**Hand-over after the customer visit: plasma cutting table for 1500 x 3000 sheet**

The buyer is an integrator who equips small steel fabricators. He wants a CNC plasma cutting table with a water table and a free-standing operator's console. He pairs it with whatever 100 A plasma source the workshop owns and sets it up on site. He expects to take 60 a year.

**Work**
- Cuts anywhere on a 1500 x 3000 sheet. Plate up to 35 mm thick may lie on it, a load of 12.2 kN.
- 10 m/min along and across. The torch lifts 100 mm at 2.4 m/min, finds the sheet by itself and follows it by arc voltage.
- Torch and lead weigh 3 kg.
- Cut parts tip up. A torch that hits one must give way and go back by hand.

**Fits**
- Straight machine torch with a 35 mm barrel. Two M3 threads in its back lie 182 and 242 mm above the tip.
- The source offers a start input, an arc-transfer contact and the arc voltage divided by 50.
- 220 V single phase, at most 1 kW without the source.

**Site**
- A bay of 2.5 x 4.5 m for the machine. The console stands where the operator wants it.
- Ordinary concrete floors, up to 20 mm out of level, with no foundation.
- Sheets are slid in from one end, at 600 mm above the floor or lower.
- Machine, table and console together weigh under 600 kg dry.
- Indoors, among sparks, grinding dust and splashed water.
- The emergency stop follows ISO 13850. It must cut the drives and the torch start whatever the computer is doing.

**Cost**
Making cost should stay under 6,500 euros without the plasma source. His customers compare it with hand cutting, so he would rather have a simple machine that he can repair than a finer one.

# The design

**What moves, and what carries the plate**

The sheet stays still. A table that moved it under a fixed torch would need twice 3 m of room, and the bay has 4.5 m. So a gantry runs along the bed, a carriage runs across it, and a lifter hangs on the carriage. Travel is 3030 x 1530 mm, 15 mm past the sheet on every side.

The heavy load is the plate, at 12.2 kN. Gantry and carriage come to about 47 kg without the hoses. If the table hung from the rails, every plate that landed would disturb the guides. The water table therefore stands on its own twelve legs inside the frame.

**Guides from square tube**

Profiled linear rails would run finer, but they need machined seats 3.5 m long and dislike grinding dust. The cost aim rules them out. Each guide is a square tube standing on its corner, with pairs of ball bearings astride the ridge. Weight takes up the play.

The rails are 80 x 80 x 3, 1820 mm apart, on posts 1750 mm apart. With 296 N, the heavier side, in mid-span, a rail sags 296 x 1750³ / (48 x 210,000 x 878,000) = 0.18 mm. The gantry beam is 60 x 60 x 3. Under the 104 N carriage it sags about 0.15 mm over 1742 mm. It runs out past the end plates to 2150 mm, so the carriage's rollers can pass over them.

**Two rails that are never parallel**

Raw tube may bow 0.15%, or 5.3 mm on a rail. Fixed V rollers on both sides would climb or jam. Only the left rail guides. On the right, each roller block slides 4 mm either way under a welded pad, on a PTFE liner. A 45 degree flank pushes sideways with as much force as the block carries, and the liner and its screws resist with at most about 0.3 of it, so the block slides before its rollers climb.

Both rails are straightened to 0.5 mm after welding, but the right one may keep 3 mm sideways. That uses 3.5 of the 4 mm. Slots in the end panels set the gauge on site.

**One motor for both sides**

Two X motors would need two drivers, and could rack the gantry if one stalled. One 4.5 N m stepper turns a 12 mm cross shaft with a 20-tooth T5 pulley at each end. The belts lie along the ridges, clamped at both ends.

One turn moves the gantry 100 mm, so 10 m/min is only 100 rev/min. The motor could hold 4.5 / 0.0159 = 283 N; I rate the axis at 140 N, with 250 N peak. Accelerating 47 kg at 1 m/s² takes 47 N, which leaves 93 N for rolling and the cable chain. At rated force the far pulley lags by 70 x 15.9 x 1820 / (2036 x 80,000) x 15.9 = 0.2 mm.

Y uses the same belt and pulley size with a 2.2 N m motor, rated at 70 N. At the same acceleration its 11 kg or so take 11 N. Two rollers beside the gantry's lower tube stop the carriage from swinging.

A reduction would suit the motors better, but it adds pulleys, belts and bearings to each axis. I leave it out for cost.

**A lifter that cannot push**

A 0.65 N m stepper turns a Tr10 screw of 4 mm lead; 2.4 m/min is 600 rev/min. Slide, holder, torch and lead weigh about 50 N, against a rating of 150 N.

At stall the screw could push with 2π x 0.65 x 0.45 / 0.004 = 460 N, and the carriage weighs 104 N. A rigid lifter that missed the sheet would jack the carriage off its beam. So the torch holder rests on the slide and floats up on two rods. The float is 105 mm and the stroke 100 mm, so the slide never reaches the end of the float. An inductive switch on the holder sees the slide sink away, and that finds the sheet.

**A torch held by rubber**

A rigid clamp would pass a crash on to the carriage, which tips sideways at about 104 x 145 / 381 = 40 N on the tip at its lowest. Instead, two rubber rings hold the barrel in a folded V trough. I estimate that the tip gives sideways at 18 to 26 N. A key between two screw heads in the barrel's M3 threads restores the height.

**Slats, combs and water**

Sixteen slats of 40 x 3 stand 100 mm apart in six combs. A slat carries 813 N over its length and sees about 14 MPa between combs. A comb has 25 mm of height left at its slots. Between bearers it sees 1.57 x 470² / 10 / 312 = 111 MPa, about half of yield.

The pan is 1620 x 3120 mm, centred under the whole field. It holds 48 mm of water, about 240 litres, which covers the combs. Slats and combs stay bare to carry the cutting current. The slat tops lie at 538 mm, above the pan's edge at 530 and the end panels at 510, so a sheet slides in from the end.

**Made without tools of its own**

Sixty machines a year don't pay for dies. Frame, gantry, carriage and pan are sawn tube and laser-cut, folded sheet, MIG welded and powder coated. This also keeps the weight down. The large sheets' cut edges are sharp, and are broken by hand before coating. Apart from the belts' clamp plates and the cross shaft's flats, only the lifter's blocks, slide and saddles are milled, in aluminium, because rod holes and bearing seats must line up.

Motors, belts, bearings, rods, drivers and PC are catalogue items that the integrator can replace. Only the Y motor needs a longer shaft than usual, 55 mm.

**Hoses, console and stop**

The torch lead and a control hose, each 22 mm, run through two drag chains. The links are folded from 1.5 mm steel, since sparks would melt plastic ones. The hoses are laid in between the links' lips.

Three sockets of different sizes join the console to the machine and the plasma source, so no plug fits another's place. The supplies and the PC with its monitor can deliver or draw 480 + 150 + 20 + 36 + 15 = 701 W. The stop button drops a contactor that cuts the motor supply and opens the torch's start line. Only the start button brings it back.

**Assembly and service**

The two side frames are bolted to the end panels on site and levelled. Then come the water table, the gantry, its belts, the carriage, the chains and the console. The gantry is squared at the belts' tension screws. Slats lift out by hand, and a ball valve drains the pan behind the cutting field.

**Check against the brief**

- **Sheet size:** met, 1530 x 3030 mm.
- **Plate load:** met by calculation for a plate that lies evenly, 111 of 235 MPa in the combs. Not shown for a bowed one: on half the combs it would bring 222 MPa, almost yield, so they must be thicker, or the real spread be worked out.
- **Speeds and 3 kg torch:** the motors turn fast enough, but the drag of rollers and chains isn't worked out. It must stay under the 93 N left on X and 59 N on Y; ramps are to be tested.
- **Lift:** met, 100 mm.
- **Finding and following the sheet:** to be tested with each source.
- **Torch and source connections:** provided for; to be tried with the integrator's own.
- **Crash:** to be tested.
- **Power:** met, 701 W at the outputs; with supplies of 80% efficiency 531 / 0.8 + 170 = 834 W, under 1 kW.
- **Bay:** met, about 2.25 x 3.8 m of the 2.5 x 4.5 m, with the chain's loop behind the frame at the end of travel.
- **Floor:** met in reach, the feet raise the frame by up to 33 mm, for 20 mm asked. Not yet met in fine levelling, for which the rollers have no room (see the weak spots).
- **Loading height:** met, 538 mm, or 571 mm with the feet right out, under 600 mm.
- **Mass:** met on an estimate of 520 kg, under 600 kg; to be weighed.
- **Emergency stop:** the circuit does what is asked; conformity is to be assessed. One welded contactor would defeat it, so the performance level must be worked out, and a second contactor added if it asks for one.
- **Dust, sparks and water:** to be tested.
- **Cost:** not costed; it must be priced against the 6,500 euros before release. Tube guides, direct drives and one X motor serve it.

**Weak spots**

Without a reduction, the gantry's inertia is about 130 times the X rotor's, and the carriage's about 60 times the Y rotor's. So the drivers are set to 1,600 steps a turn, and the controller to ramps of at most 1 m/s². There are no encoders, so lost steps show only at the next homing. If the ramp tests lose any, a reduction must go in after all.

Belts, pulleys and lead screw are open to dust and have no guards; the integrator must keep people away from them. That alone won't save a finger, so guarding is missed: before release fixed steel covers must close off the pulleys, the idlers where the belts run in, and both sides of the lifter, whose lead screw has only the trough in front of it. It has still to be worked out how they clear the right rail, which may shift 4 mm sideways, and the rollers, which run some 3 mm or less behind the rear idlers. Those at the lifter must also let the torch tip out in a crash, and leave the upper saddle's set screws within reach. The model doesn't have these covers yet. If the two rails' crowns differ by the full 0.5 mm, I estimate only 0.01 mm before a roller lifts. That leaves nothing for levelling on site, so the crowns' tolerance must be tightened or the gantry made softer in twist. Straightening is therefore essential, also for the beam and lower tube, to 0.3 mm.

design.py (build123d, millimetres) builds the pieces and their assembly, and ends with product, the parts list, where each made piece names the folder of its shop programs. Its other words: bodies: what moves as one, the first standing still; joins: how the copies of a body hold; joints: a tree, each at 0 in the pose drawn; stops: copies that meet at the end of a range; loops: pins that close a linkage; couples: gears, screws, belts and cables; cables: drawn only; order: each copy with the way it comes from, and how far; show: about six seconds of the product at work; carries: the load of its use; yearly: how many are made in a year; spec: the ratings, loads, sizes and flows of such a product; drives: what moves each axis; tools: tool points with their payload; unit: two parts of one bought reducer or screw. Part 1 of 4:

FILE: design.py
"""CNC plasma cutting table, 1500 x 3000, with its console and water table.

The gantry rolls on two square tubes that stand on their corners, and the carriage on a third.
Each pulls itself along toothed belts that lie on the ridges. The machine's X is +y, and its Y is +x.
"""

from collections import defaultdict
from math import cos, pi, radians, sin, sqrt, tan

from build123d import *


ROOT2 = sqrt(2)
PITCH = {3: 0.5, 4: 0.7, 5: 0.8, 6: 1, 8: 1.25, 10: 1.5, 12: 1.75}
CLEAR = {3: 3.4, 4: 4.5, 5: 5.5, 6: 6.6, 8: 9, 10: 10.5}
CLINCH = {3: (4.2, 6.3, 1.5), 4: (5.4, 7.9, 2)}  # self-clinching nuts: hole, body, height
LEAD_IN, FLAT = 0.4, 0.5
PLATE, HEAVY_PLATE = 5, 10

# Frame. A tube is (width, height, wall), and its corners have a radius of two walls.
BED = 3560
RAIL, RAIL_X, RAIL_Z = (80, 80, 3), 910, 575
POST, POST_SHIFT, POST_Z = (60, 60, 2), 25, 25
PANEL_T, PANEL_LOW, PANEL_HIGH, PANEL_FLANGE, PANEL_GAP = 2, 70, 510, 25, 8
LUG_X, LUG_R, LUG_REACH, LUG_DROP, GAUGE_SLOT = 868, 20, 77, 45, 6
PANEL_BACKING, PANEL_RIVETS, PANEL_RIVET_DROP, RIVET_D, RIVET_HOLE = (400, 170), (360, 130), 25, 3, 3.2
TRAY_Y, TRAY_LENGTH, TRAY_WIDTH, TRAY_SIDE, TRAY_Z = 2705, 1710, 104, 20, 505
FLAT_TUBE = (40, 20, 2)
TRAY_ARM, TRAY_ARM_PITCH, TRAY_STUD_Y = 180, 700, 1862
FOOT_THREAD, SOLE_T = 12, 12
GUSSET = (8, 45, 70)  # from the rail's middle: its heel, its top and its toe
RAIL_LENGTH = BED - 2 * PLATE
POST_LENGTH = RAIL_Z - RAIL[0] / ROOT2 + POST_SHIFT - POST_Z - SOLE_T
PANEL_Z, PANEL_HEIGHT = (PANEL_LOW + PANEL_HIGH) / 2, PANEL_HIGH - PANEL_LOW
PANEL_LENGTH = 2 * (RAIL_X + POST_SHIFT - POST[0] / 2 - PANEL_GAP)
SKIRT_LENGTH, SKIRT_HEIGHT, SKIRT_X = (BED - 3 * POST[1]) / 2, 450, RAIL_X + PANEL_T / 2
LUG_Z = PANEL_HEIGHT / 2 - LUG_R

# Rollers: 6200 bearings, astride a ridge on a V block.
ROLLER = (10, 30, 9)
BLOCK, BLOCK_TIP, BLOCK_LIFT, BLOCK_STAGGER, BLOCK_TAP = 35, 4, 8, 7.5, 20.5
SPACER_D, SPACER_BORE, SPACER_EDGE, LONG_SPACER, SHORT_SPACER = 16, 10.2, 0.5, 18, 9
AXLE, AXLE_SUNK = 60, 18

# The left rail guides the gantry. On the right one each block slides across under a pad, and so follows the gauge
GAUGE_FLOAT, SLIDING_BLOCK = 4, 32
LARGE_ROLLER = (10, 35, 11)  # 6300 bearings, which keep a sliding block's spacers clear of the belt
PAD, LINER = (BLOCK_TIP + 2 * BLOCK, BLOCK, PLATE), (64, SLIDING_BLOCK, 2)
SHOULDER, SHOULDER_HEAD, SHOULDER_THREAD = (6, 8), (10, 4.5, 3), (5, 9.5)  # across and long; the head with its key
SHOULDER_SPREAD, SHOULDER_TAP, SHOULDER_PLAY = 32, 11, 0.25
SLIDING_LIFT = BLOCK_LIFT + BLOCK - PAD[2] - LINER[2] - SLIDING_BLOCK

# Belts: T5, 16 wide, on 20-tooth pulleys
BELT_WIDTH, BELT_T, BELT_LIFT = 16, 2.2, 1.5
BELT_PITCH, PULLEY_TEETH, PULLEY_D, PULLEY_WIDTH, PULLEY_HUB = 5, 20, 31, 19.4, (24, 8)
IDLER_D, IDLER_WIDTH = 30, 22
BELT_PLAY, BELT_SQUEEZE = 0.04, 0.5
IDLER_SPREAD = (PULLEY_D + IDLER_D) / 2 + BELT_T + 2 * BELT_PLAY
HUB_SCREW_Z = (PULLEY_WIDTH + PULLEY_HUB[1]) / 2
ANCHOR, ANCHOR_SCREWS, CLAMP_T = (35, 45, 20), (25, 28), 5
BELT_GROOVE = (BELT_WIDTH + 0.4, BELT_T - BELT_SQUEEZE)  # width and depth, in the clamp plate's top
RIDGE_GROOVE = (9, CLAMP_T - BELT_GROOVE[1] - BELT_LIFT)  # in its underside
ANCHOR_GAP, TENSION_SCREW = {"X": 11, "Y": 31}, {"X": "Cap screw M6x30", "Y": "Bolt M6x50"}
BUFFER_D, BUFFER_LENGTH, BUFFER_Z, BUFFER_STUD, BUFFER_TAP, TENSION_TAP = 15, {"X": 10, "Y": 30}, 13, 10, 12, 18

# Gantry: y counts from the beam's axis.
X_TRAVEL, GANTRY_Y = 3030, 1125
BEAM, BEAM_SPAN, BEAM_Z = (60, 60, 3), 2150, 872
LOWER_TUBE, SHAFT_Y, SHAFT_Z = (50, 50, 2), 35, 703
CHEEK_X, CHEEK_LOW, CHEEK_TAIL = 871, 633, 165
TRUCK_FRONT, TRUCK_REAR = -225, 110
SHELF_Y, SHELF_Z, SHELF_ACCESS = 125, 792, 16
MOTOR_BOX, MOTOR_BOX_LOW = (112, 82, 96), 659
SHAFT_D, SHAFT_LEFT, SHAFT_RIGHT, SHAFT_FLAT = 12, -930, 950, 62
SHAFT_WINDOW = (26, 33)
FLANGE_PITCH, FLANGE_T, INSERT_SCREW_Z = 48, 6, 15  # KFL001 flange bearing
X_SWITCH_Y = 150
FLAG, FLAG_LEAD = (60, 20, 6), 5  # it keeps the Y switch on from home to the buffer
BEAM_LENGTH = BEAM_SPAN - 2 * PLATE
CHEEK_OUT = CHEEK_X + HEAVY_PLATE
GANTRY_MID = (BED - TRUCK_FRONT - TRUCK_REAR) / 2

# Motors: (frame, length, shaft, shaft length). NEMA 23 and NEMA 17 faces.
X_MOTOR, Y_MOTOR, Z_MOTOR = (60, 140, 10, 24), (57, 82, 8, 55), (42, 60, 5, 24)
NEMA23_HOLES, NEMA23_PILOT, NEMA17_HOLES, NEMA17_PILOT, NEMA17_TAP, MOTOR_FLANGE = 47.14, 38.1, 31, 22, 4.5, 5
X_COUPLING, Z_COUPLING = (30, 35), (20, 30)
PINCH_AT, PINCH_SEAT, PINCH_SLIT = 10, 4, 1.2  # the X coupling's clamp hubs
SWITCH_D, SWITCH_LENGTH, SWITCH_GAP = 8, 30, 1  # M8 x 1 inductive switches

# Carriage: x counts from its middle.
Y_TRAVEL, CARRIAGE_X = 1530, 168
WHEELBASE = 290
BODY_WIDTH, BODY_LOW, BODY_HIGH, TONGUE = 124, 948, 1050, (94, 915)
BODY_BACK = IDLER_WIDTH / 2 + SHORT_SPACER + PLATE
Y_MOTOR_Z = 1015
BRIDGE_Y, BRIDGE_HEIGHT, LID_ACCESS = -12, 30, 8
OUTBOARD_PITCH, OUTBOARD_T, OUTBOARD_SCREW_Z = 37, 4.5, 10.5  # KFL08 flange bearing
ARM, ARM_SLOPE, ARM_Z = (20, 20, 2), 15, 954
SPINE_Y, SPINE_WIDTH, SPINE_LOW, SPINE_HIGH, SPINE_TAIL = -50, 72, 738, 1008, 92
LID_Y = (BODY_BACK + SPINE_Y + PLATE) / 2
STEADY_PLAY, STEADY_SLOT = 0.05, 3
STEADY_Y = [SHAFT_Y - (LOWER_TUBE[0] + ROLLER[1]) / 2, SHAFT_Y + (LOWER_TUBE[0] + ROLLER[1]) / 2 + STEADY_PLAY]
Y_SWITCH_X, Z_SWITCH_Z = 22, 925
ARM_SPAN = (WHEELBASE - BLOCK - BODY_WIDTH) / 2
ARM_LENGTH = ARM_SPAN / cos(radians(ARM_SLOPE))
HOSE_POST, HOSE_POST_AT, HOSE_POST_SLOT = (30, 110), (-62, 78), 92

# Lifter
Z_RANGE, FLOAT_SPARE = (-55, 45), 5
FLOAT = Z_RANGE[1] - Z_RANGE[0] + FLOAT_SPARE  # longer than the stroke, so that the screw can lift the torch but never press it down
SCREW_Y, SCREW_D, SCREW_LEAD = -72, 10, 4
SCREW_BEARING = (6, 19, 6)
BEARING_SEAT = SCREW_BEARING[1]
LIFT_T, LIFT_DEPTH, MOUNT_DEPTH, LIFT_SCREWS, LIFT_GRIP = 15, 40, 45, 60, 35
LIFT_SINK, LIFT_PASSAGE, MOUNT_BORE, MOUNT_SINK = 8, 16.5, 22.25, (6, 2.8)
FOOT_Z, HEAD_Z, MOUNT_Z = 750, 934, 979
ROD_D, ROD_SPREAD, GUIDE_ROD, FLOAT_ROD, FLOAT_Y = 10, 40, 240, 230, -102
BUSH = (14, 20)
SLIDE, SLIDE_BACK, SLIDE_Z = (64, 60, 60), -53, 828
NUT_BODY, NUT_FLANGE, NUT_SCREWS, NUT_BORE, NUT_TAP = (14, 20), (28, 4), 21, 14.5, 7
COLLAR = (20, 10)
SADDLE, SADDLE_BACK, SADDLE_ROOT, SADDLE_TAP = (72, 50), 10, 5, 10.5
TOUCH_Y = 2
TOUCH_RELIEF = (12, 1.5)  # across and deep: it keeps the saddle's own metal behind the touch switch's face
LIFT_BACK = SPINE_Y - SCREW_Y
SADDLE_Z = [SLIDE_Z + SLIDE[2] + LIFT_T - FLOAT_ROD, SLIDE_Z + SLIDE[2]]

# Torch and its V trough: y counts from the torch's axis.
TORCH_Y, TIP_Z, TORCH_D, BARREL, SLEEVE_TOP = -144, 575, 35, (52, 295), 388
TROUGH_T, TROUGH_LEG, TROUGH_LENGTH, TROUGH_Z, TROUGH_SCREW = 3, 52, 405, 613, 32
STRAP_Z, STRAP, STRAP_NOTCH = (716, 858), (3, 8), 8
TROUGH_RELIEF = (30, 57)  # along each leg, and up: the torch tips back over its edge in a crash
TROUGH_HOLE, TROUGH_SINK = 5, 9  # for ISO 10642 M4
TORCH_KEY, TORCH_KEY_Y, TORCH_KEY_PLAY, RACK_Z, RACK_TAP = (9.5, 2), 18, 0.2, (757, 817), 8
TROUGH_APEX = (TORCH_D / 2 + TROUGH_T) * ROOT2
SADDLE_APEX = TORCH_Y + TROUGH_APEX - FLOAT_Y

# Drag chains of folded links. A bend is the degrees at each pin of the loop, and those of the upper run's arch.
LINK_PITCH, LINK_T, LINK_WIDTH, LINK_BACK, LINK_R, LINK_PLAY, LINK_BUTT = 70, 1.5, 72, 28, 23, 0.5, 0.1
LINK_LIP, LIP_SETBACK = 23, 8
PIN_HEAD, PIN_SHOULDER, PIN_SHANK, PIN_PLAY = (16, 2.5), 8, 6, 0.2
SHOE_SCREWS, SHOE_TIE, SHOE_LIP, TIE, TIE_HOLE = (14, 36), 25, 16, (1, 3.6), 5.2
X_CHAIN_X, X_CHAIN_START, X_CHAIN_END, X_CHAIN_LINKS, X_CHAIN_BEND = 1040, 1965, (135, 815), 31, (28, 5)
Y_CHAIN_START, Y_CHAIN_END, Y_CHAIN_LINKS, Y_CHAIN_BEND = -115, (-214, 1041), 17, (40, 18)
LINK_SWING = {"X": 30, "Y": 42}  # where a link's heel meets the next one's lip
X_BRACKET, BRACKET_SETBACK = (204, 80), 15
HOSE_D, HOSE_SIDE = 22, 18.5

# Earth studs on the chain brackets and the upper saddle
GANTRY_STUD, CARRIAGE_STUD, SADDLE_STUD = (-60, -40), (-105, 122), (-27, -14)

# Water table, centred under the whole field, and the sheet on it
TABLE_Y, TABLE_TUBE, BEARERS, BEARER_PITCH, BEARER_LENGTH, LEG_PITCH = GANTRY_MID + TORCH_Y, (40, 40, 2), 4, 510, 3240, 1200
PAN, PAN_T, PAN_Z = (1620, 3120, 60), 3, 470
PAN_EAR, PAN_EAR_X, PAN_STUDS = (200, 50), -510, (140, -25)
DRAIN_BORE, DRAIN_SOCKET, G1, G1_PITCH = 30, (40, 20), 33.25, 2.309
VALVE_BORE, VALVE_BALL, VALVE_AT, VALVE_LENGTH = 25, 40, 32, 100
DRAIN_HOSE, DRAIN_GRIP = (32, 38), 30
SLAT, SLAT_PITCH, SLATS, SLAT_TOP = (3060, 40, 3), 100, 16, 538
COMB, COMB_PITCH, COMBS, COMB_ARCH = (1600, 45, 3), 580, 6, 40
SHEET, SHEET_AT, SHEET_SKEW = (1250, 2500, 2), (180, 1335), 2
LEG_LENGTH = PAN_Z - TABLE_TUBE[1] - POST_Z - SOLE_T
COMB_FLOOR = SLAT_TOP - SLAT[1] - PAN_Z - PAN_T

# Console: x counts from its middle, y from its front.
CONSOLE_AT, CONSOLE_TURN = (1201, -542), -3
CONSOLE_WIDTH, CONSOLE_DEPTH, CONSOLE_LOW, CONSOLE_HIGH, SKIN_T = 486, 480, 48, 1203, 1.5
KNEE_Z, NOSE, NOSE_Z, DESK_Z, DESK_BACK = 726, 42, 805, 865, 135
KEY_SLOPE, KEY_RUN, SCREEN_SLOPE = 22, 140, 63
SILL_Z, BROW_Z = 190, 1185
VENT, VENT_AT, VENT_PITCH, VENTS = (84, 11), (232, 150), (108, 40), (4, 3)
FRONT_BACKING, FRONT_BACKING_Z = (340, 220), 400
FRONT_RIVETS = [(0, 93), (0, -93), *[(s * x, y) for x, y in ((85, 45), (153, -93)) for s in (-1, 1)]]
CLIP_AT = [(60, 290), (235, 290), (160, 495)]
CONSOLE_FEET = (452, 440)
MONITOR, MONITOR_UP, SCREEN, HUMP, VESA = (454, 270, 13), 163, (432, 240), (300, 170, 30), 100
KEYBOARD, KEY_PITCH, KEY_TAB, KEY_TAB_SPREAD = (432, 126, 13), 18.5, (36, 20), 360
MOUSE_AT = (25, 72)
STOP_AT, START_AT = (216, 446), (250, 860)
PANEL_HOLE, PANEL_THREAD = 22.3, 22  # IEC 60947-5-1 mounting hole
DOOR_GAP, DOOR_LIP, HINGE_Z, HINGE_OUT, LOCK_AT = 3, 12, (340, 1030), 7, (-203, 860)
CHASSIS_Y, CHASSIS_Z, CHASSIS_HEIGHT, CHASSIS_LIP, CHASSIS_SCREWS = 122, 560, 520, 28, 440
SOCKET_X, SOCKET_Z, GLAND_X = (-190, -120, -55), 120, 190
SOCKETS = {"Control": (28, 36, 14, 10), "Motor": (23, 28, 8, 10), "Signal": (16, PANEL_THREAD, 7, 5)}  # plug's thread, panel thread, poles, amperes
FAN_AT, FAN, FAN_HOLES, FILTER = (60, 120), (80, 25), 71.5, (84, 6)
PC_AT, PC, EARTH_AT = (-20, 190), (290, 270, 95), [(190, 380), (160, 410)]
CHASSIS_STUD, DOOR_STUD = (190, 340), (190, 260)
BREAKER_AT, BREAKER, BREAKER_NOSE = (390, 825), (36, 80, 44), (45, 22)  # two DIN 43880 modules
BAY_AT, BAY, BAY_HOLE = (202, 670), (149, 43, 25), (145, 39)
BREAKER_HAT, HAT_SCREWS = (70, 52, 110, 50), 94  # width, depth, width over the flanges, length
DIN_RAIL, DIN_HEIGHT, DIN_AT = {"Long": (200, 176), "Short": (60, 24)}, 7.5, (-95, 380)  # TS35 rails: length, screws apart
SKIN_WIDTH = CONSOLE_WIDTH - 2 * SKIN_T
KEY_TOP = (DESK_BACK + KEY_RUN * cos(radians(KEY_SLOPE)), DESK_Z + KEY_RUN * sin(radians(KEY_SLOPE)))
CROWN = (KEY_TOP[0] + (CONSOLE_HIGH - KEY_TOP[1]) / tan(radians(SCREEN_SLOPE)), CONSOLE_HIGH)
CONSOLE_LINE = [(CONSOLE_DEPTH, CONSOLE_HIGH), CROWN, KEY_TOP, (DESK_BACK, DESK_Z), (-NOSE, DESK_Z), (-NOSE, NOSE_Z), (0, KNEE_Z), (0, CONSOLE_LOW)]
KEY_FACE = Plane((0, DESK_BACK, DESK_Z), (1, 0, 0), (0, -sin(radians(KEY_SLOPE)), cos(radians(KEY_SLOPE))))
SCREEN_FACE = Plane(Pos(0, *KEY_TOP) * Rot(X=SCREEN_SLOPE) * Pos(0, MONITOR_UP))
DOOR_Z, DOOR_HEIGHT = (SILL_Z + BROW_Z) / 2, BROW_Z - SILL_Z + 24
DOOR_Y, DOOR_LIFT = CONSOLE_DEPTH + SKIN_T + 0.2, 41
KNUCKLE, HINGE_PIN, HINGE_STUD = 30, (6, 30.3), 9

# Units on the chassis: size, then (x, z) of each copy; an ear at top and bottom takes a screw
EAR, EAR_T = 14, 2
UNITS = {
    "Stepper driver": ((53, 122, 97), [(-180, 720), (-105, 720), (-30, 720)]),
    "Breakout board": ((120, 90, 28), [(130, 730), (165, 425)]),
    "Motor supply": ((215, 115, 50), [(-105, 545)]),
    "Logic supply": ((99, 82, 30), [(130, 560)]),
    "Mains filter": ((52, 64, 40), [(70, 380)]),
}
RAIL_UNITS = {
    "Contactor": ((45, 75, 80), [(-150, DIN_AT[1])]),
    "Arc supply": ((18, 90, 54), [(-97, DIN_AT[1])]),
    "Terminal block": ((50, 70, 30), [(-40, DIN_AT[1])]),
}

# Height controller: x and y on its plate, seen from the front.
THC_AT, THC, THC_SCREWS, THC_WINDOW = (-89, 609), (196, 108), (184, 96), (172, 86)
METER, METER_HOLE, METER_AT = (48, 29, 18), (45.5, 26.5), [(-50, 24), (-50, -17)]
KNOB_AT, LAMP_AT, TOGGLE_AT = [(-6, 24), (-6, -17)], [(19, 20), (41, 32)], (61, 27)
DISPLAY, POT_THREAD = (40, 21, 7), 7
BOARD, BOARD_SCREWS, STANDOFF, STANDOFF_D = (168, 82, 1.6), (158, 72), 25, 4.2


def ridge(tube):
    """Height of the rounded top corner above the axis of a square tube that stands on its corner."""
    return tube[0] / ROOT2 - 2 * tube[2] * (ROOT2 - 1)


def block_seat(tube):
    """Height of a roller block's tip above the axis of its tube."""
    return tube[0] / ROOT2 + BLOCK_LIFT


IDLER_LIFT = BELT_LIFT + BELT_T + IDLER_D / 2
TENSION_LIFT = BELT_LIFT + BELT_GROOVE[1] + ANCHOR[2] / 2
X_IDLER_Z = RAIL_Z + ridge(RAIL) + IDLER_LIFT
Y_IDLER_Z = BEAM_Z + ridge(BEAM) + IDLER_LIFT
TRUCK_TOP = RAIL_Z + block_seat(RAIL) + BLOCK

SIDES = (-1, 1)
RIGHT, LEFT, BACK, FRONT, UP, DOWN = (1, 0, 0), (-1, 0, 0), (0, 1, 0), (0, -1, 0), (0, 0, 1), (0, 0, -1)
ON = (Align.CENTER, Align.CENTER, Align.MIN)
UNDER = (Align.CENTER, Align.CENTER, Align.MAX)
CUT = Mode.SUBTRACT
HUB_SCREWS = [Rot(), Rot(Z=-90)]  # a pulley's set screws come from +y and +x


# ---------------------------------------------------------------- Shared features


def at(point, z=UP, x=None):
    """A place: its origin, and the ways in which its z and x point."""
    return Location(Plane(point, x or (BACK if z[0] else RIGHT), z))


def corners(width, height):
    return [(i * width / 2, j * height / 2) for j in SIDES for i in SIDES]


def spaced(count, pitch):
    return [(k - (count - 1) / 2) * pitch for k in range(count)]


def outline(*points):
    """A polygon through (x, y), or (x, y, radius) at a rounded corner."""
    with BuildSketch() as sketch:
        Polygon(*[p[:2] for p in points], align=None)
        for x, y, radius in (p for p in points if len(p) == 3):
            fillet(sketch.vertices().sort_by_distance((x, y, 0))[0], radius)
    return sketch.sketch


def bend_radii(line, t, outer=True):
    """The inner points of a sheet's line, each with its radius; the inside radius is one thickness."""
    lefts = [(b[0] - a[0]) * (c[1] - b[1]) > (b[1] - a[1]) * (c[0] - b[0]) for a, b, c in zip(line, line[1:], line[2:])]
    return [(*point, 2 * t if left == outer else t) for point, left in zip(line[1:], lefts)]


def folded(line, t):
    """Section of a folded sheet: one face follows the line, and the metal lies on its left."""
    normals = [Vector(a[1] - b[1], b[0] - a[0]).normalized() for a, b in zip(line, line[1:])]
    shifts = [(m + n) * (t / (1 + m.dot(n))) for m, n in zip(normals[:1] + normals, normals + normals[-1:])]
    far = [(x + s.X, y + s.Y) for (x, y), s in zip(line, shifts)]
    return outline(line[0], *bend_radii(line, t), line[-1], far[-1], *bend_radii(far, t, False)[::-1], far[0])


def channel(width, side, t):
    """Section of a folded U with its back on y = 0."""
    return folded([(-width / 2, side), (-width / 2, 0), (width / 2, 0), (width / 2, side)], t)


def hat(width, depth, over, t):
    """Section of a U with a flange turned outward on each leg."""
    return folded([(-over / 2, depth), (-width / 2, depth), (-width / 2, 0), (width / 2, 0), (width / 2, depth), (over / 2, depth)], t)


def sawn_tube(tube, length, start=0, end=0):
    """A tube along z about its middle, with a mitre angle at each end."""
    width, height, wall = tube
    with BuildPart() as part:
        with BuildSketch():
            RectangleRounded(width, height, 2 * wall)
            RectangleRounded(width - 2 * wall, height - 2 * wall, wall, mode=CUT)
        extrude(amount=length / 2 + width, both=True)
        split(bisect_by=Plane(Pos(Z=-length / 2) * Rot(Y=-start)), keep=Keep.TOP)
        split(bisect_by=Plane(Pos(Z=length / 2) * Rot(Y=-end)), keep=Keep.BOTTOM)
    return part.part


def turned(*profile):
    """A solid turned about z, from its half section (r, z)."""
    with BuildPart() as part:
        revolve(Plane.XZ * outline(*profile), Axis.Z)
    return part.part


def ring(bore, outside, length, edge=0.0):
    """A plain ring or rod on z = 0, with its outer edges broken."""
    r = outside / 2
    rim = [(r - edge, 0), (r, edge), (r, length - edge), (r - edge, length)] if edge else [(r, 0), (r, length)]
    return turned((bore / 2, 0), *rim, (bore / 2, length))


def tapped(d, depth):
    """A blind tapped hole below z = 0; the drill goes three pitches deeper."""
    core, floor = (d - PITCH[d]) / 2, depth + 3 * PITCH[d]
    return turned((0, 0), (d / 2, 0), (d / 2, -depth), (core, -depth), (core, -floor), (0, -floor - 0.6 * core))


def seat(d, length):
    """A through bore on z = 0 with a lead-in at both ends."""
    r = d / 2
    return turned((0, 0), (r + LEAD_IN, 0), (r, LEAD_IN), (r, length - LEAD_IN), (r + LEAD_IN, length), (0, length))


def flat(d, z, length):
    """What a flat takes off the +y side of a shaft, from z upward."""
    with BuildPart() as part:
        with Locations((0, d - FLAT, z)):
            Box(d, d, length, align=ON)
    return part.part


def roller_seats(roller=ROLLER, lift=BLOCK_LIFT):
    """The two bolt seats of a roller block; each bolt lies parallel to a face of the tube."""
    x = roller[1] / 2 / ROOT2 - (lift - BLOCK_TIP / 2) / 2
    return [at((s * x, s * BLOCK_STAGGER, x - BLOCK_TIP / 2), (s, 0, -1), BACK) for s in SIDES]


def vee_seats(apex, z, along=TROUGH_SCREW):
    """A place on each outer face of the trough's V, looking toward the torch."""
    return [at((s * along / ROOT2, apex - along / ROOT2, z), (-s, -1, 0), UP) for s in SIDES]


def ears(size):
    return [(0, s * (size[1] + EAR) / 2) for s in SIDES]


# ---------------------------------------------------------------- Frame


def make_rail():
    return sawn_tube(RAIL, RAIL_LENGTH)


def tube_cap(tube):
    """Closes a guide tube; its tab takes the belt's tension screw."""
    eye = ridge(tube) + TENSION_LIFT
    with BuildPart() as part:
        with BuildSketch():
            RectangleRounded(tube[0], tube[1], 2 * tube[2], rotation=45)
            SlotCenterPoint((0, eye / 2), (0, eye), 18)
            with Locations((0, eye)):
                Circle(CLEAR[6] / 2, mode=CUT)
        extrude(amount=PLATE)
    return part.part


def make_rail_cap():
    return tube_cap(RAIL)


def make_post():
    return sawn_tube(POST, POST_LENGTH, end=45)


def sole(tube):
    with BuildPart() as part:
        with BuildSketch():
            RectangleRounded(tube[0], tube[1], 2 * tube[2])
        extrude(amount=SOLE_T)
        Hole(FOOT_THREAD / 2)
    return part.part


def make_post_sole():
    return sole(POST)


SKIRT_STUD = at((0, PANEL_T - SKIRT_HEIGHT / 2, PANEL_FLANGE - 9), BACK)


def make_skirt():
    with BuildPart() as part:
        extrude(Plane.YZ * channel(SKIRT_HEIGHT, PANEL_FLANGE, PANEL_T), SKIRT_LENGTH / 2, both=True)
        with Locations(SKIRT_STUD):
            Cylinder(CLEAR[5] / 2, 3 * PANEL_T, mode=CUT)
    return part.part


PANEL_RIVET_AT = [(0, 0), *corners(*PANEL_RIVETS)]


def make_end_panel():
    """Its slots set the gauge: the screws are tightened where the sliding blocks have room both ways over the whole travel."""
    with BuildPart() as part:
        extrude(Plane.YZ * channel(PANEL_HEIGHT, PANEL_FLANGE, PANEL_T), PANEL_LENGTH / 2, both=True)
        with BuildSketch(), Locations(corners(2 * LUG_X, 2 * LUG_Z)):
            SlotCenterToCenter(GAUGE_SLOT, CLEAR[8])
        extrude(amount=PANEL_T, mode=CUT)
        with Locations((0, PANEL_RIVET_DROP)), Locations(PANEL_RIVET_AT):
            Hole(RIVET_HOLE / 2)
    return part.part


def backing(size, t, rivets):
    """A doubler, riveted behind the middle of a wide panel."""
    with BuildPart() as part:
        with BuildSketch():
            RectangleRounded(*size, 5)
        extrude(amount=t)
        with Locations(rivets):
            Hole(RIVET_HOLE / 2)
    return part.part


def make_panel_backing():
    return backing(PANEL_BACKING, PANEL_T, PANEL_RIVET_AT)


def make_lug():
    with BuildPart() as part:
        with BuildSketch():
            Circle(LUG_R)
            flank = (-LUG_R * sin(radians(25)), -LUG_R * cos(radians(25)))
            add(outline((0, LUG_R), flank, (LUG_REACH - 28, -LUG_DROP, 10), (LUG_REACH, -LUG_DROP, 3), (LUG_REACH, LUG_R, 3)))
            Circle(CLEAR[8] / 2, mode=CUT)
        extrude(amount=PLATE / 2, both=True)
    return part.part


def make_tray_arm():
    return sawn_tube(FLAT_TUBE, TRAY_ARM)


def make_tray_gusset():
    """Hangs a tray arm from the rail's lower face."""
    (heel, top, toe), keel = GUSSET, RAIL_Z - RAIL[0] / ROOT2 - TRAY_Z
    with BuildPart() as part:
        extrude(outline((heel, 0), (toe, 0), (top, keel + top), (heel, keel + heel)), PLATE / 2, both=True)
    return part.part


def make_chain_tray():
    with BuildPart() as part:
        extrude(Plane.YZ * channel(TRAY_WIDTH, TRAY_SIDE, PANEL_T), TRAY_LENGTH / 2, both=True)
        with Locations(*[(X_CHAIN_START - LINK_PITCH + x - TRAY_Y, 0) for x in SHOE_SCREWS], (TRAY_STUD_Y - TRAY_Y, 0)):
            Hole(CLEAR[5] / 2)
    return part.part


BUFFER_SEAT = at((0, ANCHOR[1] / 2, BUFFER_Z), BACK)


def make_belt_anchor():
    """The tension screw enters at -y, the buffer at +y."""
    with BuildPart() as part:
        Box(*ANCHOR, align=ON)
        with Locations(corners(*ANCHOR_SCREWS)):
            Hole(CLEAR[5] / 2)
        with Locations(at((0, -ANCHOR[1] / 2, ANCHOR[2] / 2), FRONT)):
            add(tapped(6, TENSION_TAP), mode=CUT)
        with Locations(BUFFER_SEAT):
            add(tapped(4, BUFFER_TAP), mode=CUT)
    return part.part


def make_belt_clamp():
    """It sits astride the ridge, and holds the belt as low as the idlers do, so that the rollers' spacers pass over it."""
    with BuildPart() as part:
        Box(*ANCHOR[:2], CLAMP_T, align=ON)
        Box(RIDGE_GROOVE[0], ANCHOR[1], RIDGE_GROOVE[1], align=ON, mode=CUT)
        with Locations((0, 0, CLAMP_T)):
            Box(BELT_GROOVE[0], ANCHOR[1], BELT_GROOVE[1], align=UNDER, mode=CUT)
        with Locations(corners(*ANCHOR_SCREWS)):
            Hole(5 / 2)
    return part.part


# ---------------------------------------------------------------- Gantry


def make_beam():
    return sawn_tube(BEAM, BEAM_LENGTH)


def make_beam_cap():
    return tube_cap(BEAM)


def make_lower_tube():
    return sawn_tube(LOWER_TUBE, 2 * CHEEK_X)


SHELF_HOLES = [Y_CHAIN_START + LINK_PITCH - x for x in SHOE_SCREWS]


def make_chain_tube():
    """The chain shoe's nuts go in through the lower wall."""
    with BuildPart() as part:
        add(sawn_tube(FLAT_TUBE, 2 * CHEEK_OUT))
        with Locations([at((0, 0, z), BACK) for z in SHELF_HOLES]):
            Hole(CLEAR[5] / 2)
            Cylinder(SHELF_ACCESS / 2, FLAT_TUBE[1], align=UNDER, mode=CUT)
    return part.part


# Tapped holes of the end plate, about the cross shaft: (x, y, thread)
CHEEK_TAPS = [
    *[(s * FLANGE_PITCH / 2, 0, 6) for s in SIDES],
    *[(s * IDLER_SPREAD, X_IDLER_Z - SHAFT_Z, 10) for s in SIDES],
    (X_SWITCH_Y - SHAFT_Y, X_IDLER_Z - SHAFT_Z, SWITCH_D),
]


def make_end_plate():
    """A long toe to the front rollers, a neck with a V for the beam, and a shoulder for the chain tube."""
    toe, slot, mouth, vee = TRUCK_FRONT - BLOCK / 2, BLOCK / 2 + 0.3, 28, 34
    keel = BEAM_Z - BEAM[0] / ROOT2
    with BuildPart() as part:
        with BuildSketch():
            with Locations((-SHAFT_Y, -SHAFT_Z)):
                add(outline(
                    (toe + 8, TRUCK_TOP), (TRUCK_FRONT + slot, TRUCK_TOP), (TRUCK_FRONT + slot, 655), (-175, CHEEK_LOW, 10),
                    (TRUCK_REAR - mouth, CHEEK_LOW), (TRUCK_REAR - slot, 655), (TRUCK_REAR - slot, TRUCK_TOP),
                    (TRUCK_REAR + slot, TRUCK_TOP), (TRUCK_REAR + slot, 655), (TRUCK_REAR + mouth, CHEEK_LOW),
                    (CHEEK_TAIL, CHEEK_LOW, 5), (CHEEK_TAIL, 690, 20), (SHELF_Y + 5, SHELF_Z), (SHELF_Y - 25, SHELF_Z),
                    (vee + 10, keel + vee), (vee, keel + vee), (0, keel, 3), (-vee, keel + vee), (-vee - 10, keel + vee, 3),
                    (-52, 748, 20), (toe + 8, 700, 8)))
            with Locations((0, LOWER_TUBE[2] - LOWER_TUBE[1] / 2)):  # level with the tube's floor, so that the shaft's tip slides out
                RectangleRounded(*SHAFT_WINDOW, 5, align=(Align.CENTER, Align.MIN), mode=CUT)
        extrude(amount=HEAVY_PLATE)
        for x, y, d in CHEEK_TAPS:
            with Locations((x, y)):
                Hole(d / 2)
    return part.part


def vee_block(bar, seats):
    """A square bar with two mitres, its tip on z = 0, and a thread for a roller's stud at each seat."""
    tip, top = BLOCK_TIP / 2, BLOCK_TIP / 2 + bar
    with BuildPart() as part:
        extrude(Plane.XZ * outline((-tip, 0), (tip, 0), (top, bar), (-top, bar)), bar / 2, both=True)
        with Locations(seats):
            add(tapped(10, BLOCK_TAP), mode=CUT)
    return part.part


def make_roller_block():
    return vee_block(BLOCK, roller_seats())


SLIDING_SEATS = roller_seats(LARGE_ROLLER, SLIDING_LIFT)
SHOULDER_AT = [(s * SHOULDER_SPREAD / 2, 0) for s in SIDES]


def make_sliding_block():
    """Its rollers keep it astride the right rail, and two shoulder screws keep it square under its pad"""
    with BuildPart() as part:
        add(vee_block(SLIDING_BLOCK, SLIDING_SEATS))
        with Locations((0, 0, SLIDING_BLOCK)), Locations(SHOULDER_AT):
            add(tapped(SHOULDER_THREAD[0], SHOULDER_TAP), mode=CUT)
    return part.part


def make_block_pad():
    """Welded in the right end plate's notch. Its slots are masked for coating, and greased"""
    with BuildPart() as part:
        with BuildSketch():
            RectangleRounded(*PAD[:2], 2)
            with Locations(SHOULDER_AT):
                SlotOverall(SHOULDER[0] + 2 * GAUGE_FLOAT, SHOULDER[0] + SHOULDER_PLAY, mode=CUT)
        extrude(amount=PAD[2])
    return part.part


def make_block_liner():
    """It goes with the block, and slides on the pad"""
    with BuildPart() as part:
        Box(*LINER, align=ON)
        with Locations(SHOULDER_AT):
            Hole(CLEAR[SHOULDER[0]] / 2)
    return part.part


def make_long_spacer():
    return ring(SPACER_BORE, SPACER_D - 0.5, LONG_SPACER, SPACER_EDGE)


def make_short_spacer():
    return ring(SPACER_BORE, SPACER_D - 0.5, SHORT_SPACER, SPACER_EDGE)


def make_motor_bracket():
    """A U round the pulley and coupling, with a NEMA 23 face on z = 0."""
    width, height, reach = MOTOR_BOX
    with BuildPart() as part:
        extrude(Plane.XZ.offset(SHAFT_Z - MOTOR_BOX_LOW) * channel(width, reach, PLATE), height, dir=BACK)
        Hole(NEMA23_PILOT / 2 + 0.2)
        with Locations(corners(NEMA23_HOLES, NEMA23_HOLES)):
            Hole(5 / 2)
    return part.part


def make_cross_shaft():
    """Ground shafting h6, with a lead-in and two flats at each end for the set screws."""
    length = SHAFT_RIGHT - SHAFT_LEFT
    with BuildPart() as part:
        add(ring(0, SHAFT_D, length, LEAD_IN))
        for z in (0, length - SHAFT_FLAT):
            with Locations(HUB_SCREWS):
                add(flat(SHAFT_D, z, SHAFT_FLAT), mode=CUT)
    return part.part


def make_gantry_chain_bracket():
    """Its origin lies under the last pin of the X chain."""
    with BuildPart() as part:
        with BuildSketch():
            root, (length, width) = CHEEK_OUT - X_CHAIN_X, X_BRACKET
            add(outline((root, -width), (root + length, -width, 8), (root + length, -BRACKET_SETBACK, 8), (root, -BRACKET_SETBACK)))
        extrude(amount=PLATE)
        with Locations(*[(0, y - LINK_PITCH) for y in SHOE_SCREWS], GANTRY_STUD):
            Hole(CLEAR[5] / 2)
    return part.part


def make_home_flag():
    with BuildPart() as part:
        Box(*FLAG, align=ON)
    return part.part


# ---------------------------------------------------------------- Carriage and lifter


def make_carriage_body():
    """A U with a NEMA 23 face on z = 0, and a tongue below it for the idlers."""
    reach = BODY_BACK - SPINE_Y - PLATE
    half, top, low = TONGUE[0] / 2, BODY_LOW - Y_MOTOR_Z, TONGUE[1] - Y_MOTOR_Z
    with BuildPart() as part:
        extrude(Plane.XZ.offset(-top) * channel(BODY_WIDTH, reach, PLATE), BODY_HIGH - BODY_LOW, dir=BACK)
        extrude(outline((-half, low, 10), (half, low, 10), (half, top), (-half, top)), PLATE, dir=UP)
        Hole(NEMA23_PILOT / 2 + 0.2)
        with Locations(corners(NEMA23_HOLES, NEMA23_HOLES)):
            Hole(5 / 2)
        with Locations([(s * IDLER_SPREAD, Y_IDLER_Z - Y_MOTOR_Z) for s in SIDES]):
            Hole(CLEAR[10] / 2)
    return part.part


JUNCTION = (50, 64, 22)


def make_carriage_lid():
    with BuildPart() as part:
        with BuildSketch():
            RectangleRounded(BODY_BACK - SPINE_Y - PLATE, BODY_WIDTH, 2 * PLATE)
        extrude(amount=PLATE)
        with Locations(ears(JUNCTION)):
            Hole(4 / 2)
        with Locations((BRIDGE_Y - PLATE - OUTBOARD_SCREW_Z - LID_Y, 0)):
            Hole(LID_ACCESS / 2)  # for the key of the outboard bearing's set screw
    return part.part


OUTBOARD_SCREWS = [(s * OUTBOARD_PITCH / 2, 0) for s in SIDES]


def make_bearing_bridge():
    """Welded across the body; it carries the motor shaft's end beyond the pulley"""
    with BuildPart() as part:
        Box(BODY_WIDTH - 2 * PLATE, BRIDGE_HEIGHT, PLATE, align=ON)
        Hole(Y_MOTOR[2] / 2 + 4)
        with Locations(OUTBOARD_SCREWS):
            Hole(4 / 2)
    return part.part


SPINE_TAPS = [(s * LIFT_SCREWS / 2, z + LIFT_T / 2 - SPINE_LOW) for z in (FOOT_Z, HEAD_Z, MOUNT_Z) for s in SIDES]


def make_spine():
    """The lifter's back plate, its front on y = 0. Its foot reaches over the lower tube and carries the steady rollers."""
    with BuildPart() as part:
        extrude(Plane.YZ * folded([(0, SPINE_HIGH - SPINE_LOW), (0, 0), (SPINE_TAIL - SPINE_Y, 0)], PLATE), SPINE_WIDTH / 2, both=True)
        with Locations((0, PLATE / 2, BODY_LOW - SPINE_LOW)):
            Box(BODY_WIDTH, PLATE, SPINE_HIGH - BODY_LOW, align=ON)
        with Locations((0, STEADY_Y[0] - SPINE_Y)):
            Hole(CLEAR[10] / 2)
        with BuildSketch(), Locations((0, STEADY_Y[1] - SPINE_Y)):
            SlotCenterToCenter(STEADY_SLOT, CLEAR[10], rotation=90)  # the rear roller is set against the tube
        extrude(amount=PLATE, mode=CUT)
        with Locations((Y_SWITCH_X, SHAFT_Y - SPINE_Y), at((0, 0, Z_SWITCH_Z - SPINE_LOW), FRONT)):
            Hole(SWITCH_D / 2)
        with Locations([at((x, 0, z), FRONT) for x, z in SPINE_TAPS]):
            Hole(4 / 2)
    return part.part


def make_carriage_arm():
    return sawn_tube(ARM, ARM_LENGTH, ARM_SLOPE, ARM_SLOPE)


def make_carriage_chain_bracket():
    wall, end, front, back = -BODY_WIDTH / 2, Y_CHAIN_END[0], SHELF_Y - LINK_WIDTH / 2, SHELF_Y + LINK_WIDTH / 2
    with BuildPart() as part:
        with BuildSketch():
            add(outline((wall, -30), (wall, 40), (wall + 18, 55, 5), (wall + 18, 100, 5), (end + 85, back, 10),
                        (end + BRACKET_SETBACK, back, 5), (end + BRACKET_SETBACK, front, 5), (end + 70, front, 10), (wall - 20, -30, 5)))
        extrude(amount=PLATE)
        with Locations(*[(end + LINK_PITCH - x, SHELF_Y) for x in SHOE_SCREWS], CARRIAGE_STUD):
            Hole(CLEAR[5] / 2)
    return part.part


def make_hose_post():
    """The torch hose is tied to it through the slot."""
    half, height = HOSE_POST[0] / 2, HOSE_POST[1]
    with BuildPart() as part:
        with BuildSketch():
            add(outline((-half, 0), (half, 0), (half, height, 8), (-half, height, 8)))
            with Locations((0, HOSE_POST_SLOT)):
                SlotOverall(16, 6, rotation=90, mode=CUT)
        extrude(amount=PLATE)
    return part.part


def lifter_bar(depth):
    """A bar across the spine, about the lead screw's axis, with the guide rods' holes and two sunk screws."""
    with BuildPart() as part:
        with Locations((0, LIFT_BACK - depth / 2)):
            Box(SPINE_WIDTH, depth, LIFT_T, align=ON)
        with GridLocations(ROD_SPREAD, 0, 2, 1):
            add(seat(ROD_D, LIFT_T), mode=CUT)
        with Locations([at((s * LIFT_SCREWS / 2, LIFT_BACK - depth, LIFT_T / 2), FRONT) for s in SIDES]):
            CounterBoreHole(CLEAR[4] / 2, LIFT_SINK / 2, depth - LIFT_GRIP)
    return part.part


def make_bearing_block():
    with BuildPart() as part:
        add(lifter_bar(LIFT_DEPTH))
        with Locations((0, 0, LIFT_T)):
            CounterBoreHole(LIFT_PASSAGE / 2, BEARING_SEAT / 2, SCREW_BEARING[2])  # J7 seat of a 626 bearing
            Cone(BEARING_SEAT / 2, BEARING_SEAT / 2 + LEAD_IN, LEAD_IN, align=UNDER, mode=CUT)
        with Locations([at((s * ROD_SPREAD / 2, 0, LIFT_T / 2), FRONT) for s in SIDES]):
            Cylinder(4 / 2, LIFT_DEPTH, align=ON, mode=CUT)
    return part.part


def make_motor_block():
    with BuildPart() as part:
        add(lifter_bar(MOUNT_DEPTH))
        add(seat(MOUNT_BORE, LIFT_T), mode=CUT)
        with Locations([at((x, y, 0), DOWN) for x, y in corners(NEMA17_HOLES, NEMA17_HOLES)]):
            CounterBoreHole(CLEAR[3] / 2, MOUNT_SINK[0] / 2, MOUNT_SINK[1])
    return part.part


BUSH_AT = [(s * ROD_SPREAD / 2, y) for y in (0, FLOAT_Y - SCREW_Y) for s in SIDES]


def make_slide():
    with BuildPart() as part:
        with Locations((0, SLIDE_BACK - SCREW_Y - SLIDE[1] / 2)):
            Box(*SLIDE, align=ON)
        with Locations(BUSH_AT):
            add(seat(BUSH[0], SLIDE[2]), mode=CUT)
        add(seat(NUT_BORE, SLIDE[2]), mode=CUT)
        with Locations([at((0, s * NUT_SCREWS / 2, 0), DOWN) for s in SIDES]):
            add(tapped(3, NUT_TAP), mode=CUT)
    return part.part


def make_saddle():
    """Sits on both floating rods, and carries the trough in its V."""
    width, depth = SADDLE
    with BuildPart() as part:
        with BuildSketch():
            with Locations((0, SADDLE_BACK - depth / 2)):
                Rectangle(width, depth)
            add(outline((0, SADDLE_APEX, SADDLE_ROOT), (-depth, SADDLE_APEX - depth), (depth, SADDLE_APEX - depth)), mode=CUT)
        extrude(amount=LIFT_T)
        with GridLocations(ROD_SPREAD, 0, 2, 1):
            add(seat(ROD_D, LIFT_T), mode=CUT)
        with Locations(at((0, TOUCH_Y, 0), DOWN)):
            CounterBoreHole(SWITCH_D / 2, TOUCH_RELIEF[0] / 2, TOUCH_RELIEF[1])
        with Locations([at((s * ROD_SPREAD / 2, 0, LIFT_T / 2), (s, 0, 0)) for s in SIDES]):
            Cylinder(4 / 2, width, align=ON, mode=CUT)
        with Locations(vee_seats(SADDLE_APEX, LIFT_T / 2)):
            add(tapped(4, SADDLE_TAP), mode=CUT)
        with Locations(SADDLE_STUD):
            Hole(4 / 2)
    return part.part


TROUGH_SEATS = [place * Pos(Z=TROUGH_T) for z in SADDLE_Z for place in vee_seats(TROUGH_APEX, z + LIFT_T / 2 - TROUGH_Z)]

def make_torch_trough():
    """Its screws lie flush, so that the torch can ride up either face in a crash."""
    tip = TROUGH_LEG / ROOT2
    with BuildPart() as part:
        extrude(folded([(tip, TROUGH_APEX - tip), (0, TROUGH_APEX), (-tip, TROUGH_APEX - tip)], TROUGH_T), TROUGH_LENGTH, dir=UP)
        with Locations(Pos(0, TROUGH_APEX) * Rot(Z=45)):
            Box(2 * TROUGH_RELIEF[0], 2 * TROUGH_RELIEF[0], TROUGH_RELIEF[1], align=ON, mode=CUT)
        with Locations(TROUGH_SEATS):
            CounterSinkHole(TROUGH_HOLE / 2, TROUGH_SINK / 2, TROUGH_T, 90)
        for z in STRAP_Z:
            with Locations(vee_seats(TROUGH_APEX, z - TROUGH_Z, TROUGH_LEG)):
                Box(STRAP[1] + 1, 2 * STRAP_NOTCH, 3 * TROUGH_T, mode=CUT)
    return part.part


def make_torch_key():
    """Welded in the trough's root. Two screw heads on the barrel take it between them, and so fix the torch's height"""
    with BuildPart() as part:
        Box(TORCH_KEY[0], RACK_Z[1] - RACK_Z[0] - CAP_HEAD[3][0] - TORCH_KEY_PLAY, TORCH_KEY[1], align=(Align.CENTER, Align.MIN, Align.MIN))
    return part.part


# ---------------------------------------------------------------- Drag chains


def link_side(bore, pins=(0, LINK_PITCH)):
    """A link from the side. Its back lies outside the bend, and butts on the next one when the chain is straight."""
    with BuildSketch() as sketch:
        with Locations((LINK_BUTT / 2, -LINK_BACK - 1)):
            Rectangle(LINK_PITCH - LINK_BUTT, LINK_BACK + 1, align=Align.MIN)
        with Locations((LINK_PITCH / 2, 0)):
            SlotCenterToCenter(LINK_PITCH - LINK_BUTT, 2 * LINK_R)
        with Locations([(x, 0) for x in pins]):
            Circle(bore / 2, mode=CUT)
    return sketch.sketch


def lipped_link(lip, pins=(0, LINK_PITCH)):
    """A folded C with pins along y. The hoses are laid in between its lips, and then lie under them."""
    half = LINK_WIDTH / 2
    line = [(LINK_LIP - half, LINK_BACK), (-half, LINK_BACK), (-half, -LINK_BACK), (half, -LINK_BACK), (half, LINK_BACK), (half - LINK_LIP, LINK_BACK)]
    with BuildPart() as part:
        extrude(Plane.YZ.offset(-LINK_R) * folded(line, LINK_T), LINK_PITCH + 2 * LINK_R + 1, dir=RIGHT)
        with BuildSketch(Plane.XZ):
            add(link_side(PIN_SHOULDER + PIN_PLAY, pins))
            with Locations((LINK_PITCH - LIP_SETBACK - lip, 0)):
                Rectangle(lip, LINK_BACK + 1, align=Align.MIN)
        extrude(amount=LINK_WIDTH, both=True, mode=Mode.INTERSECT)
    return part.part


def make_outer_chain_link():
    return lipped_link(LINK_PITCH - 2 * LIP_SETBACK)


def heeled_link(swing):
    """A folded U. The heels on its cheeks meet the lips of the outer links at that angle, and so keep the loop's radius."""
    width = LINK_WIDTH - 2 * (LINK_T + LINK_PLAY)
    heel = [Vector(-LIP_SETBACK, z).rotate(Axis.Z, -swing) for z in (LINK_R - 8, LINK_BACK + 1)]
    with BuildPart() as part:
        with BuildSketch(Plane.YZ.offset(-LINK_R)), Locations((0, -LINK_BACK)):
            add(channel(width, 3 * LINK_BACK, LINK_T))
        extrude(amount=LINK_PITCH + 2 * LINK_R + 1)
        with BuildSketch(Plane.XZ):
            add(link_side(PIN_SHANK))
            add(outline(*[(LINK_PITCH - p.X, p.Y) for p in heel], *[(p.X, p.Y) for p in heel[::-1]]))
        extrude(amount=width, both=True, mode=Mode.INTERSECT)
    return part.part


def make_inner_chain_link():
    return heeled_link(LINK_SWING["X"])


def make_tight_inner_chain_link():
    return heeled_link(LINK_SWING["Y"])


def make_chain_shoe():
    """An end link, with a hole in each side for a hose's tie."""
    with BuildPart() as part:
        add(lipped_link(SHOE_LIP, [LINK_PITCH]))
        split(bisect_by=Plane.YZ.offset(2))
        with Locations((LINK_PITCH - LIP_SETBACK, 0, -LINK_R + 1)):
            Box(LINK_R, 2 * LINK_WIDTH, LINK_R, align=(Align.MIN, Align.CENTER, Align.MAX), mode=CUT)
        with Locations([(x, 0) for x in SHOE_SCREWS]):
            Hole(CLEAR[5] / 2)
        with Locations(at((SHOE_TIE, 0, -(HOSE_D + TIE[0]) / 2), BACK)):
            Hole(TIE_HOLE / 2)
    return part.part


# ---------------------------------------------------------------- Water table


def make_bearer():
    return sawn_tube(TABLE_TUBE, BEARER_LENGTH)


def make_table_tie():
    return sawn_tube(TABLE_TUBE, BEARER_PITCH - TABLE_TUBE[0])


def make_table_leg():
    return sawn_tube(TABLE_TUBE, LEG_LENGTH)


def make_leg_sole():
    return sole(TABLE_TUBE)


def make_water_pan():
    """Half of the trough; the halves and the two ends are welded tight. It is filled to 48 deep, over the combs."""
    width, length, depth = PAN
    with BuildPart() as part:
        extrude(Plane.XZ * channel(width, depth, PAN_T), length / 4, both=True)
    return part.part


def make_pan_end():
    half, depth = PAN[0] / 2, PAN[2]
    with BuildPart() as part:
        extrude(outline((-half, 0, 2 * PAN_T), (half, 0, 2 * PAN_T), (half, depth), (-half, depth)), PAN_T, dir=UP)
    return part.part


DRAIN_AT = (PAN_EAR_X, PAN_T + DRAIN_BORE / 2)
WORK_STUD, PAN_STUD = [(PAN_EAR_X + s * PAN_STUDS[0] / 2, PAN_STUDS[1]) for s in SIDES]


def make_drain_end():
    """The rear end, outside the field. Its outlet is level with the floor, and its ear takes the work lead and the earth."""
    (width, drop), x = PAN_EAR, PAN_EAR_X
    with BuildPart() as part:
        add(make_pan_end())
        extrude(outline((x - width / 2, -drop, 10), (x + width / 2, -drop, 10), (x + width / 2, 0), (x - width / 2, 0)), PAN_T, dir=UP)
        for place, d in ((DRAIN_AT, DRAIN_BORE), (WORK_STUD, CLEAR[8]), (PAN_STUD, CLEAR[5])):
            with Locations(place):
                Hole(d / 2)
    return part.part


SLAT_X = spaced(SLATS, SLAT_PITCH)


def make_slat_comb():
    """Bare, to carry the cutting current. Water and sludge run off through its arches."""
    with BuildPart() as part:
        with BuildSketch():
            Rectangle(*COMB[:2], align=(Align.CENTER, Align.MIN))
            with Locations([(x, COMB_FLOOR) for x in SLAT_X]):
                Rectangle(SLAT[2] + 0.4, COMB[1], align=(Align.CENTER, Align.MIN), mode=CUT)
            with GridLocations(SLAT_PITCH, 0, SLATS - 1, 1):
                Circle(COMB_ARCH / 2, mode=CUT)
        extrude(amount=COMB[2] / 2, both=True)
    return part.part


def make_slat():
    with BuildPart() as part:
        Box(*SLAT)
    return part.part


# ---------------------------------------------------------------- Console


def make_console_left_side():
    """With windows for the main switch and the PC's front bay."""
    with BuildPart() as part:
        add(console_side())
        with BuildSketch():
            with Locations(BREAKER_AT):
                RectangleRounded(BREAKER[0] + 1.5, BREAKER_NOSE[0] + 1.5, 1)
                with GridLocations(HAT_SCREWS, 0, 2, 1):
                    Circle(CLEAR[5] / 2)
            with Locations(BAY_AT):
                Rectangle(*BAY_HOLE)
            with Locations(CLIP_AT):
                Circle(RIVET_HOLE / 2)
        extrude(amount=SKIN_T, both=True, mode=CUT)
    return part.part


def make_console_right_side():
    """With a hole for the start button."""
    with BuildPart() as part:
        add(console_side())
        with Locations(START_AT):
            Hole(PANEL_HOLE / 2)
    return part.part


def console_side():
    with BuildPart() as part:
        with BuildSketch():
            add(outline(*bend_radii([(0, CONSOLE_LOW), (CONSOLE_DEPTH, CONSOLE_LOW), *CONSOLE_LINE], SKIN_T), CONSOLE_LINE[-1]))
            with Locations(VENT_AT), GridLocations(*VENT_PITCH, *VENTS):
                SlotOverall(*VENT, mode=CUT)
            with Locations((CHASSIS_Y - CHASSIS_LIP + 10, CHASSIS_Z)), GridLocations(0, CHASSIS_SCREWS, 1, 2):
                Circle(CLEAR[5] / 2, mode=CUT)
        extrude(amount=SKIN_T / 2, both=True)
    return part.part


THC_FACE = at((THC_AT[0], 0, THC_AT[1]), FRONT)
FRONT_FACE = at((0, 0, FRONT_BACKING_Z), FRONT)
THC_NUTS = [THC_FACE * at((x, y, -SKIN_T), DOWN) for x, y in corners(*THC_SCREWS)]


def make_console_skin():
    """Front, desk, keyboard slope, screen face and top, folded from one strip."""
    with BuildPart() as part:
        extrude(Plane.YZ * folded([(CONSOLE_DEPTH, BROW_Z), *CONSOLE_LINE], SKIN_T), SKIN_WIDTH / 2, both=True)
        with BuildSketch(SCREEN_FACE):
            RectangleRounded(HUMP[0] + 6, HUMP[1] + 6, 8)
        with BuildSketch(Plane(THC_FACE)):
            RectangleRounded(*THC_WINDOW, 2)
            with Locations(corners(*THC_SCREWS)):
                Circle(CLINCH[3][0] / 2)
        with BuildSketch(Plane(FRONT_FACE)), Locations(FRONT_RIVETS):
            Circle(RIVET_HOLE / 2)
        with BuildSketch(Plane.XY.offset(CONSOLE_HIGH)):
            with Locations(STOP_AT):
                Circle(PANEL_HOLE / 2)
        extrude(amount=2 * SKIN_T, both=True, mode=CUT)
    return part.part


def make_front_backing():
    return backing(FRONT_BACKING, SKIN_T, FRONT_RIVETS)


CONSOLE_FOOT_AT = [(x, y + CONSOLE_DEPTH / 2 - 2) for x, y in corners(*CONSOLE_FEET)]


def make_console_floor():
    """Its rear edge folds up into a sill for the sockets, the fan and the mains cord"""
    with BuildPart() as part:
        extrude(Plane.YZ * folded([(SKIN_T, CONSOLE_LOW), (CONSOLE_DEPTH, CONSOLE_LOW), (CONSOLE_DEPTH, SILL_Z)], SKIN_T), SKIN_WIDTH / 2, both=True)
        with Locations(CONSOLE_FOOT_AT):
            Hole(FOOT_THREAD / 2 + 0.5)
        with Locations(EARTH_AT):
            Hole(CLEAR[5] / 2)
        with Locations(PC_AT), Locations(ears(PC)):
            Hole(CLEAR[5] / 2)
        with BuildSketch(Plane.XZ.offset(-CONSOLE_DEPTH)):
            for x, (_, barrel, _, _) in zip(SOCKET_X, SOCKETS.values()):
                with Locations((x, SOCKET_Z)):
                    Circle((barrel + PANEL_HOLE - PANEL_THREAD) / 2)
            with Locations((GLAND_X, SOCKET_Z)):
                Circle(16.3 / 2)
            with Locations(FAN_AT):
                with GridLocations(0, 9, 1, 7):
                    SlotOverall(60, 5)
                with Locations(corners(FAN_HOLES, FAN_HOLES)):
                    Circle(CLEAR[4] / 2)
        extrude(amount=2 * SKIN_T, both=True, mode=CUT)
    return part.part


def make_console_door():
    """Its outside lies on z = 0. It shuts on sill and brow, and has a lip down each side and slots for the warm air"""
    width = SKIN_WIDTH - 2 * DOOR_GAP
    with BuildPart() as part:
        extrude(Plane.XZ * channel(width, DOOR_LIP, SKIN_T), DOOR_HEIGHT / 2 - DOOR_LIFT - 15, both=True)
        with BuildSketch():
            RectangleRounded(width - 6 * SKIN_T, DOOR_HEIGHT, 5)
        extrude(amount=SKIN_T)
        with BuildSketch():
            with Locations((LOCK_AT[0], LOCK_AT[1] - DOOR_Z)):
                Circle(PANEL_HOLE / 2)
            with Locations((DOOR_STUD[0], DOOR_STUD[1] - DOOR_Z)):
                Circle(CLEAR[5] / 2)
            with Locations((0, DOOR_HEIGHT / 2 - 120)), GridLocations(*VENT_PITCH, *VENTS):
                SlotOverall(*VENT)
        extrude(amount=SKIN_T, mode=CUT)
    return part.part


def make_tab():
    """Welded on edge: two keep the keyboard on its slope, and one is the door's keeper."""
    half, height = KEY_TAB[0] / 2, KEY_TAB[1]
    with BuildPart() as part:
        extrude(outline((-half, 0), (half, 0), (half, height, 6), (-half, height, 6)), PANEL_T, dir=UP)
    return part.part


def make_monitor_bridge():
    """Spans the window behind the monitor, with its VESA 100 holes"""
    with BuildPart() as part:
        extrude(Plane.XZ * channel(HUMP[0] + 40, HUMP[2], SKIN_T), VESA / 2 + 15, both=True)
        with Locations(corners(VESA, VESA)):
            Hole(CLEAR[4] / 2)
    return part.part


def rail_screws(rail):
    return [(s * DIN_RAIL[rail][1] / 2, 0) for s in SIDES]


CHASSIS_SEATS = [at((x, y, CHASSIS_LIP - 10), (x, 0, 0)) for x, y in corners(SKIN_WIDTH, CHASSIS_SCREWS)]
CHASSIS_NUTS = [
    *[Pos(x + u, z + v - CHASSIS_Z, PANEL_T) for size, places in UNITS.values() for x, z in places for u, v in ears(size)],
    *[Pos(DIN_AT[0] + u, DIN_AT[1] - CHASSIS_Z, PANEL_T) for u, _ in rail_screws("Long")],
    *[place * at((0, 0, -PANEL_T), DOWN) for place in CHASSIS_SEATS],
]
HAT_NUTS = [*[at((x, 0, 0), DOWN) for x, _ in rail_screws("Short")], *[at((s * HAT_SCREWS / 2, 0, BREAKER_HAT[1]), DOWN) for s in SIDES]]


def make_breaker_bracket():
    """Holds the main switch's rail behind its window"""
    with BuildPart() as part:
        extrude(Plane.XZ * hat(*BREAKER_HAT[:3], PANEL_T), BREAKER_HAT[3] / 2, both=True)
        with Locations(HAT_NUTS):
            Cylinder(CLINCH[4][0] / 2, 3 * PANEL_T, mode=CUT)
    return part.part


def make_chassis():
    """The mounting plate of the electrics"""
    with BuildPart() as part:
        extrude(Plane.XZ * channel(SKIN_WIDTH, CHASSIS_LIP, PANEL_T), CHASSIS_HEIGHT / 2, both=True)
        with Locations(CHASSIS_NUTS):
            Cylinder(CLINCH[4][0] / 2, 3 * PANEL_T, mode=CUT)
        with Locations((CHASSIS_STUD[0], CHASSIS_STUD[1] - CHASSIS_Z)):
            Hole(CLEAR[5] / 2)
    return part.part
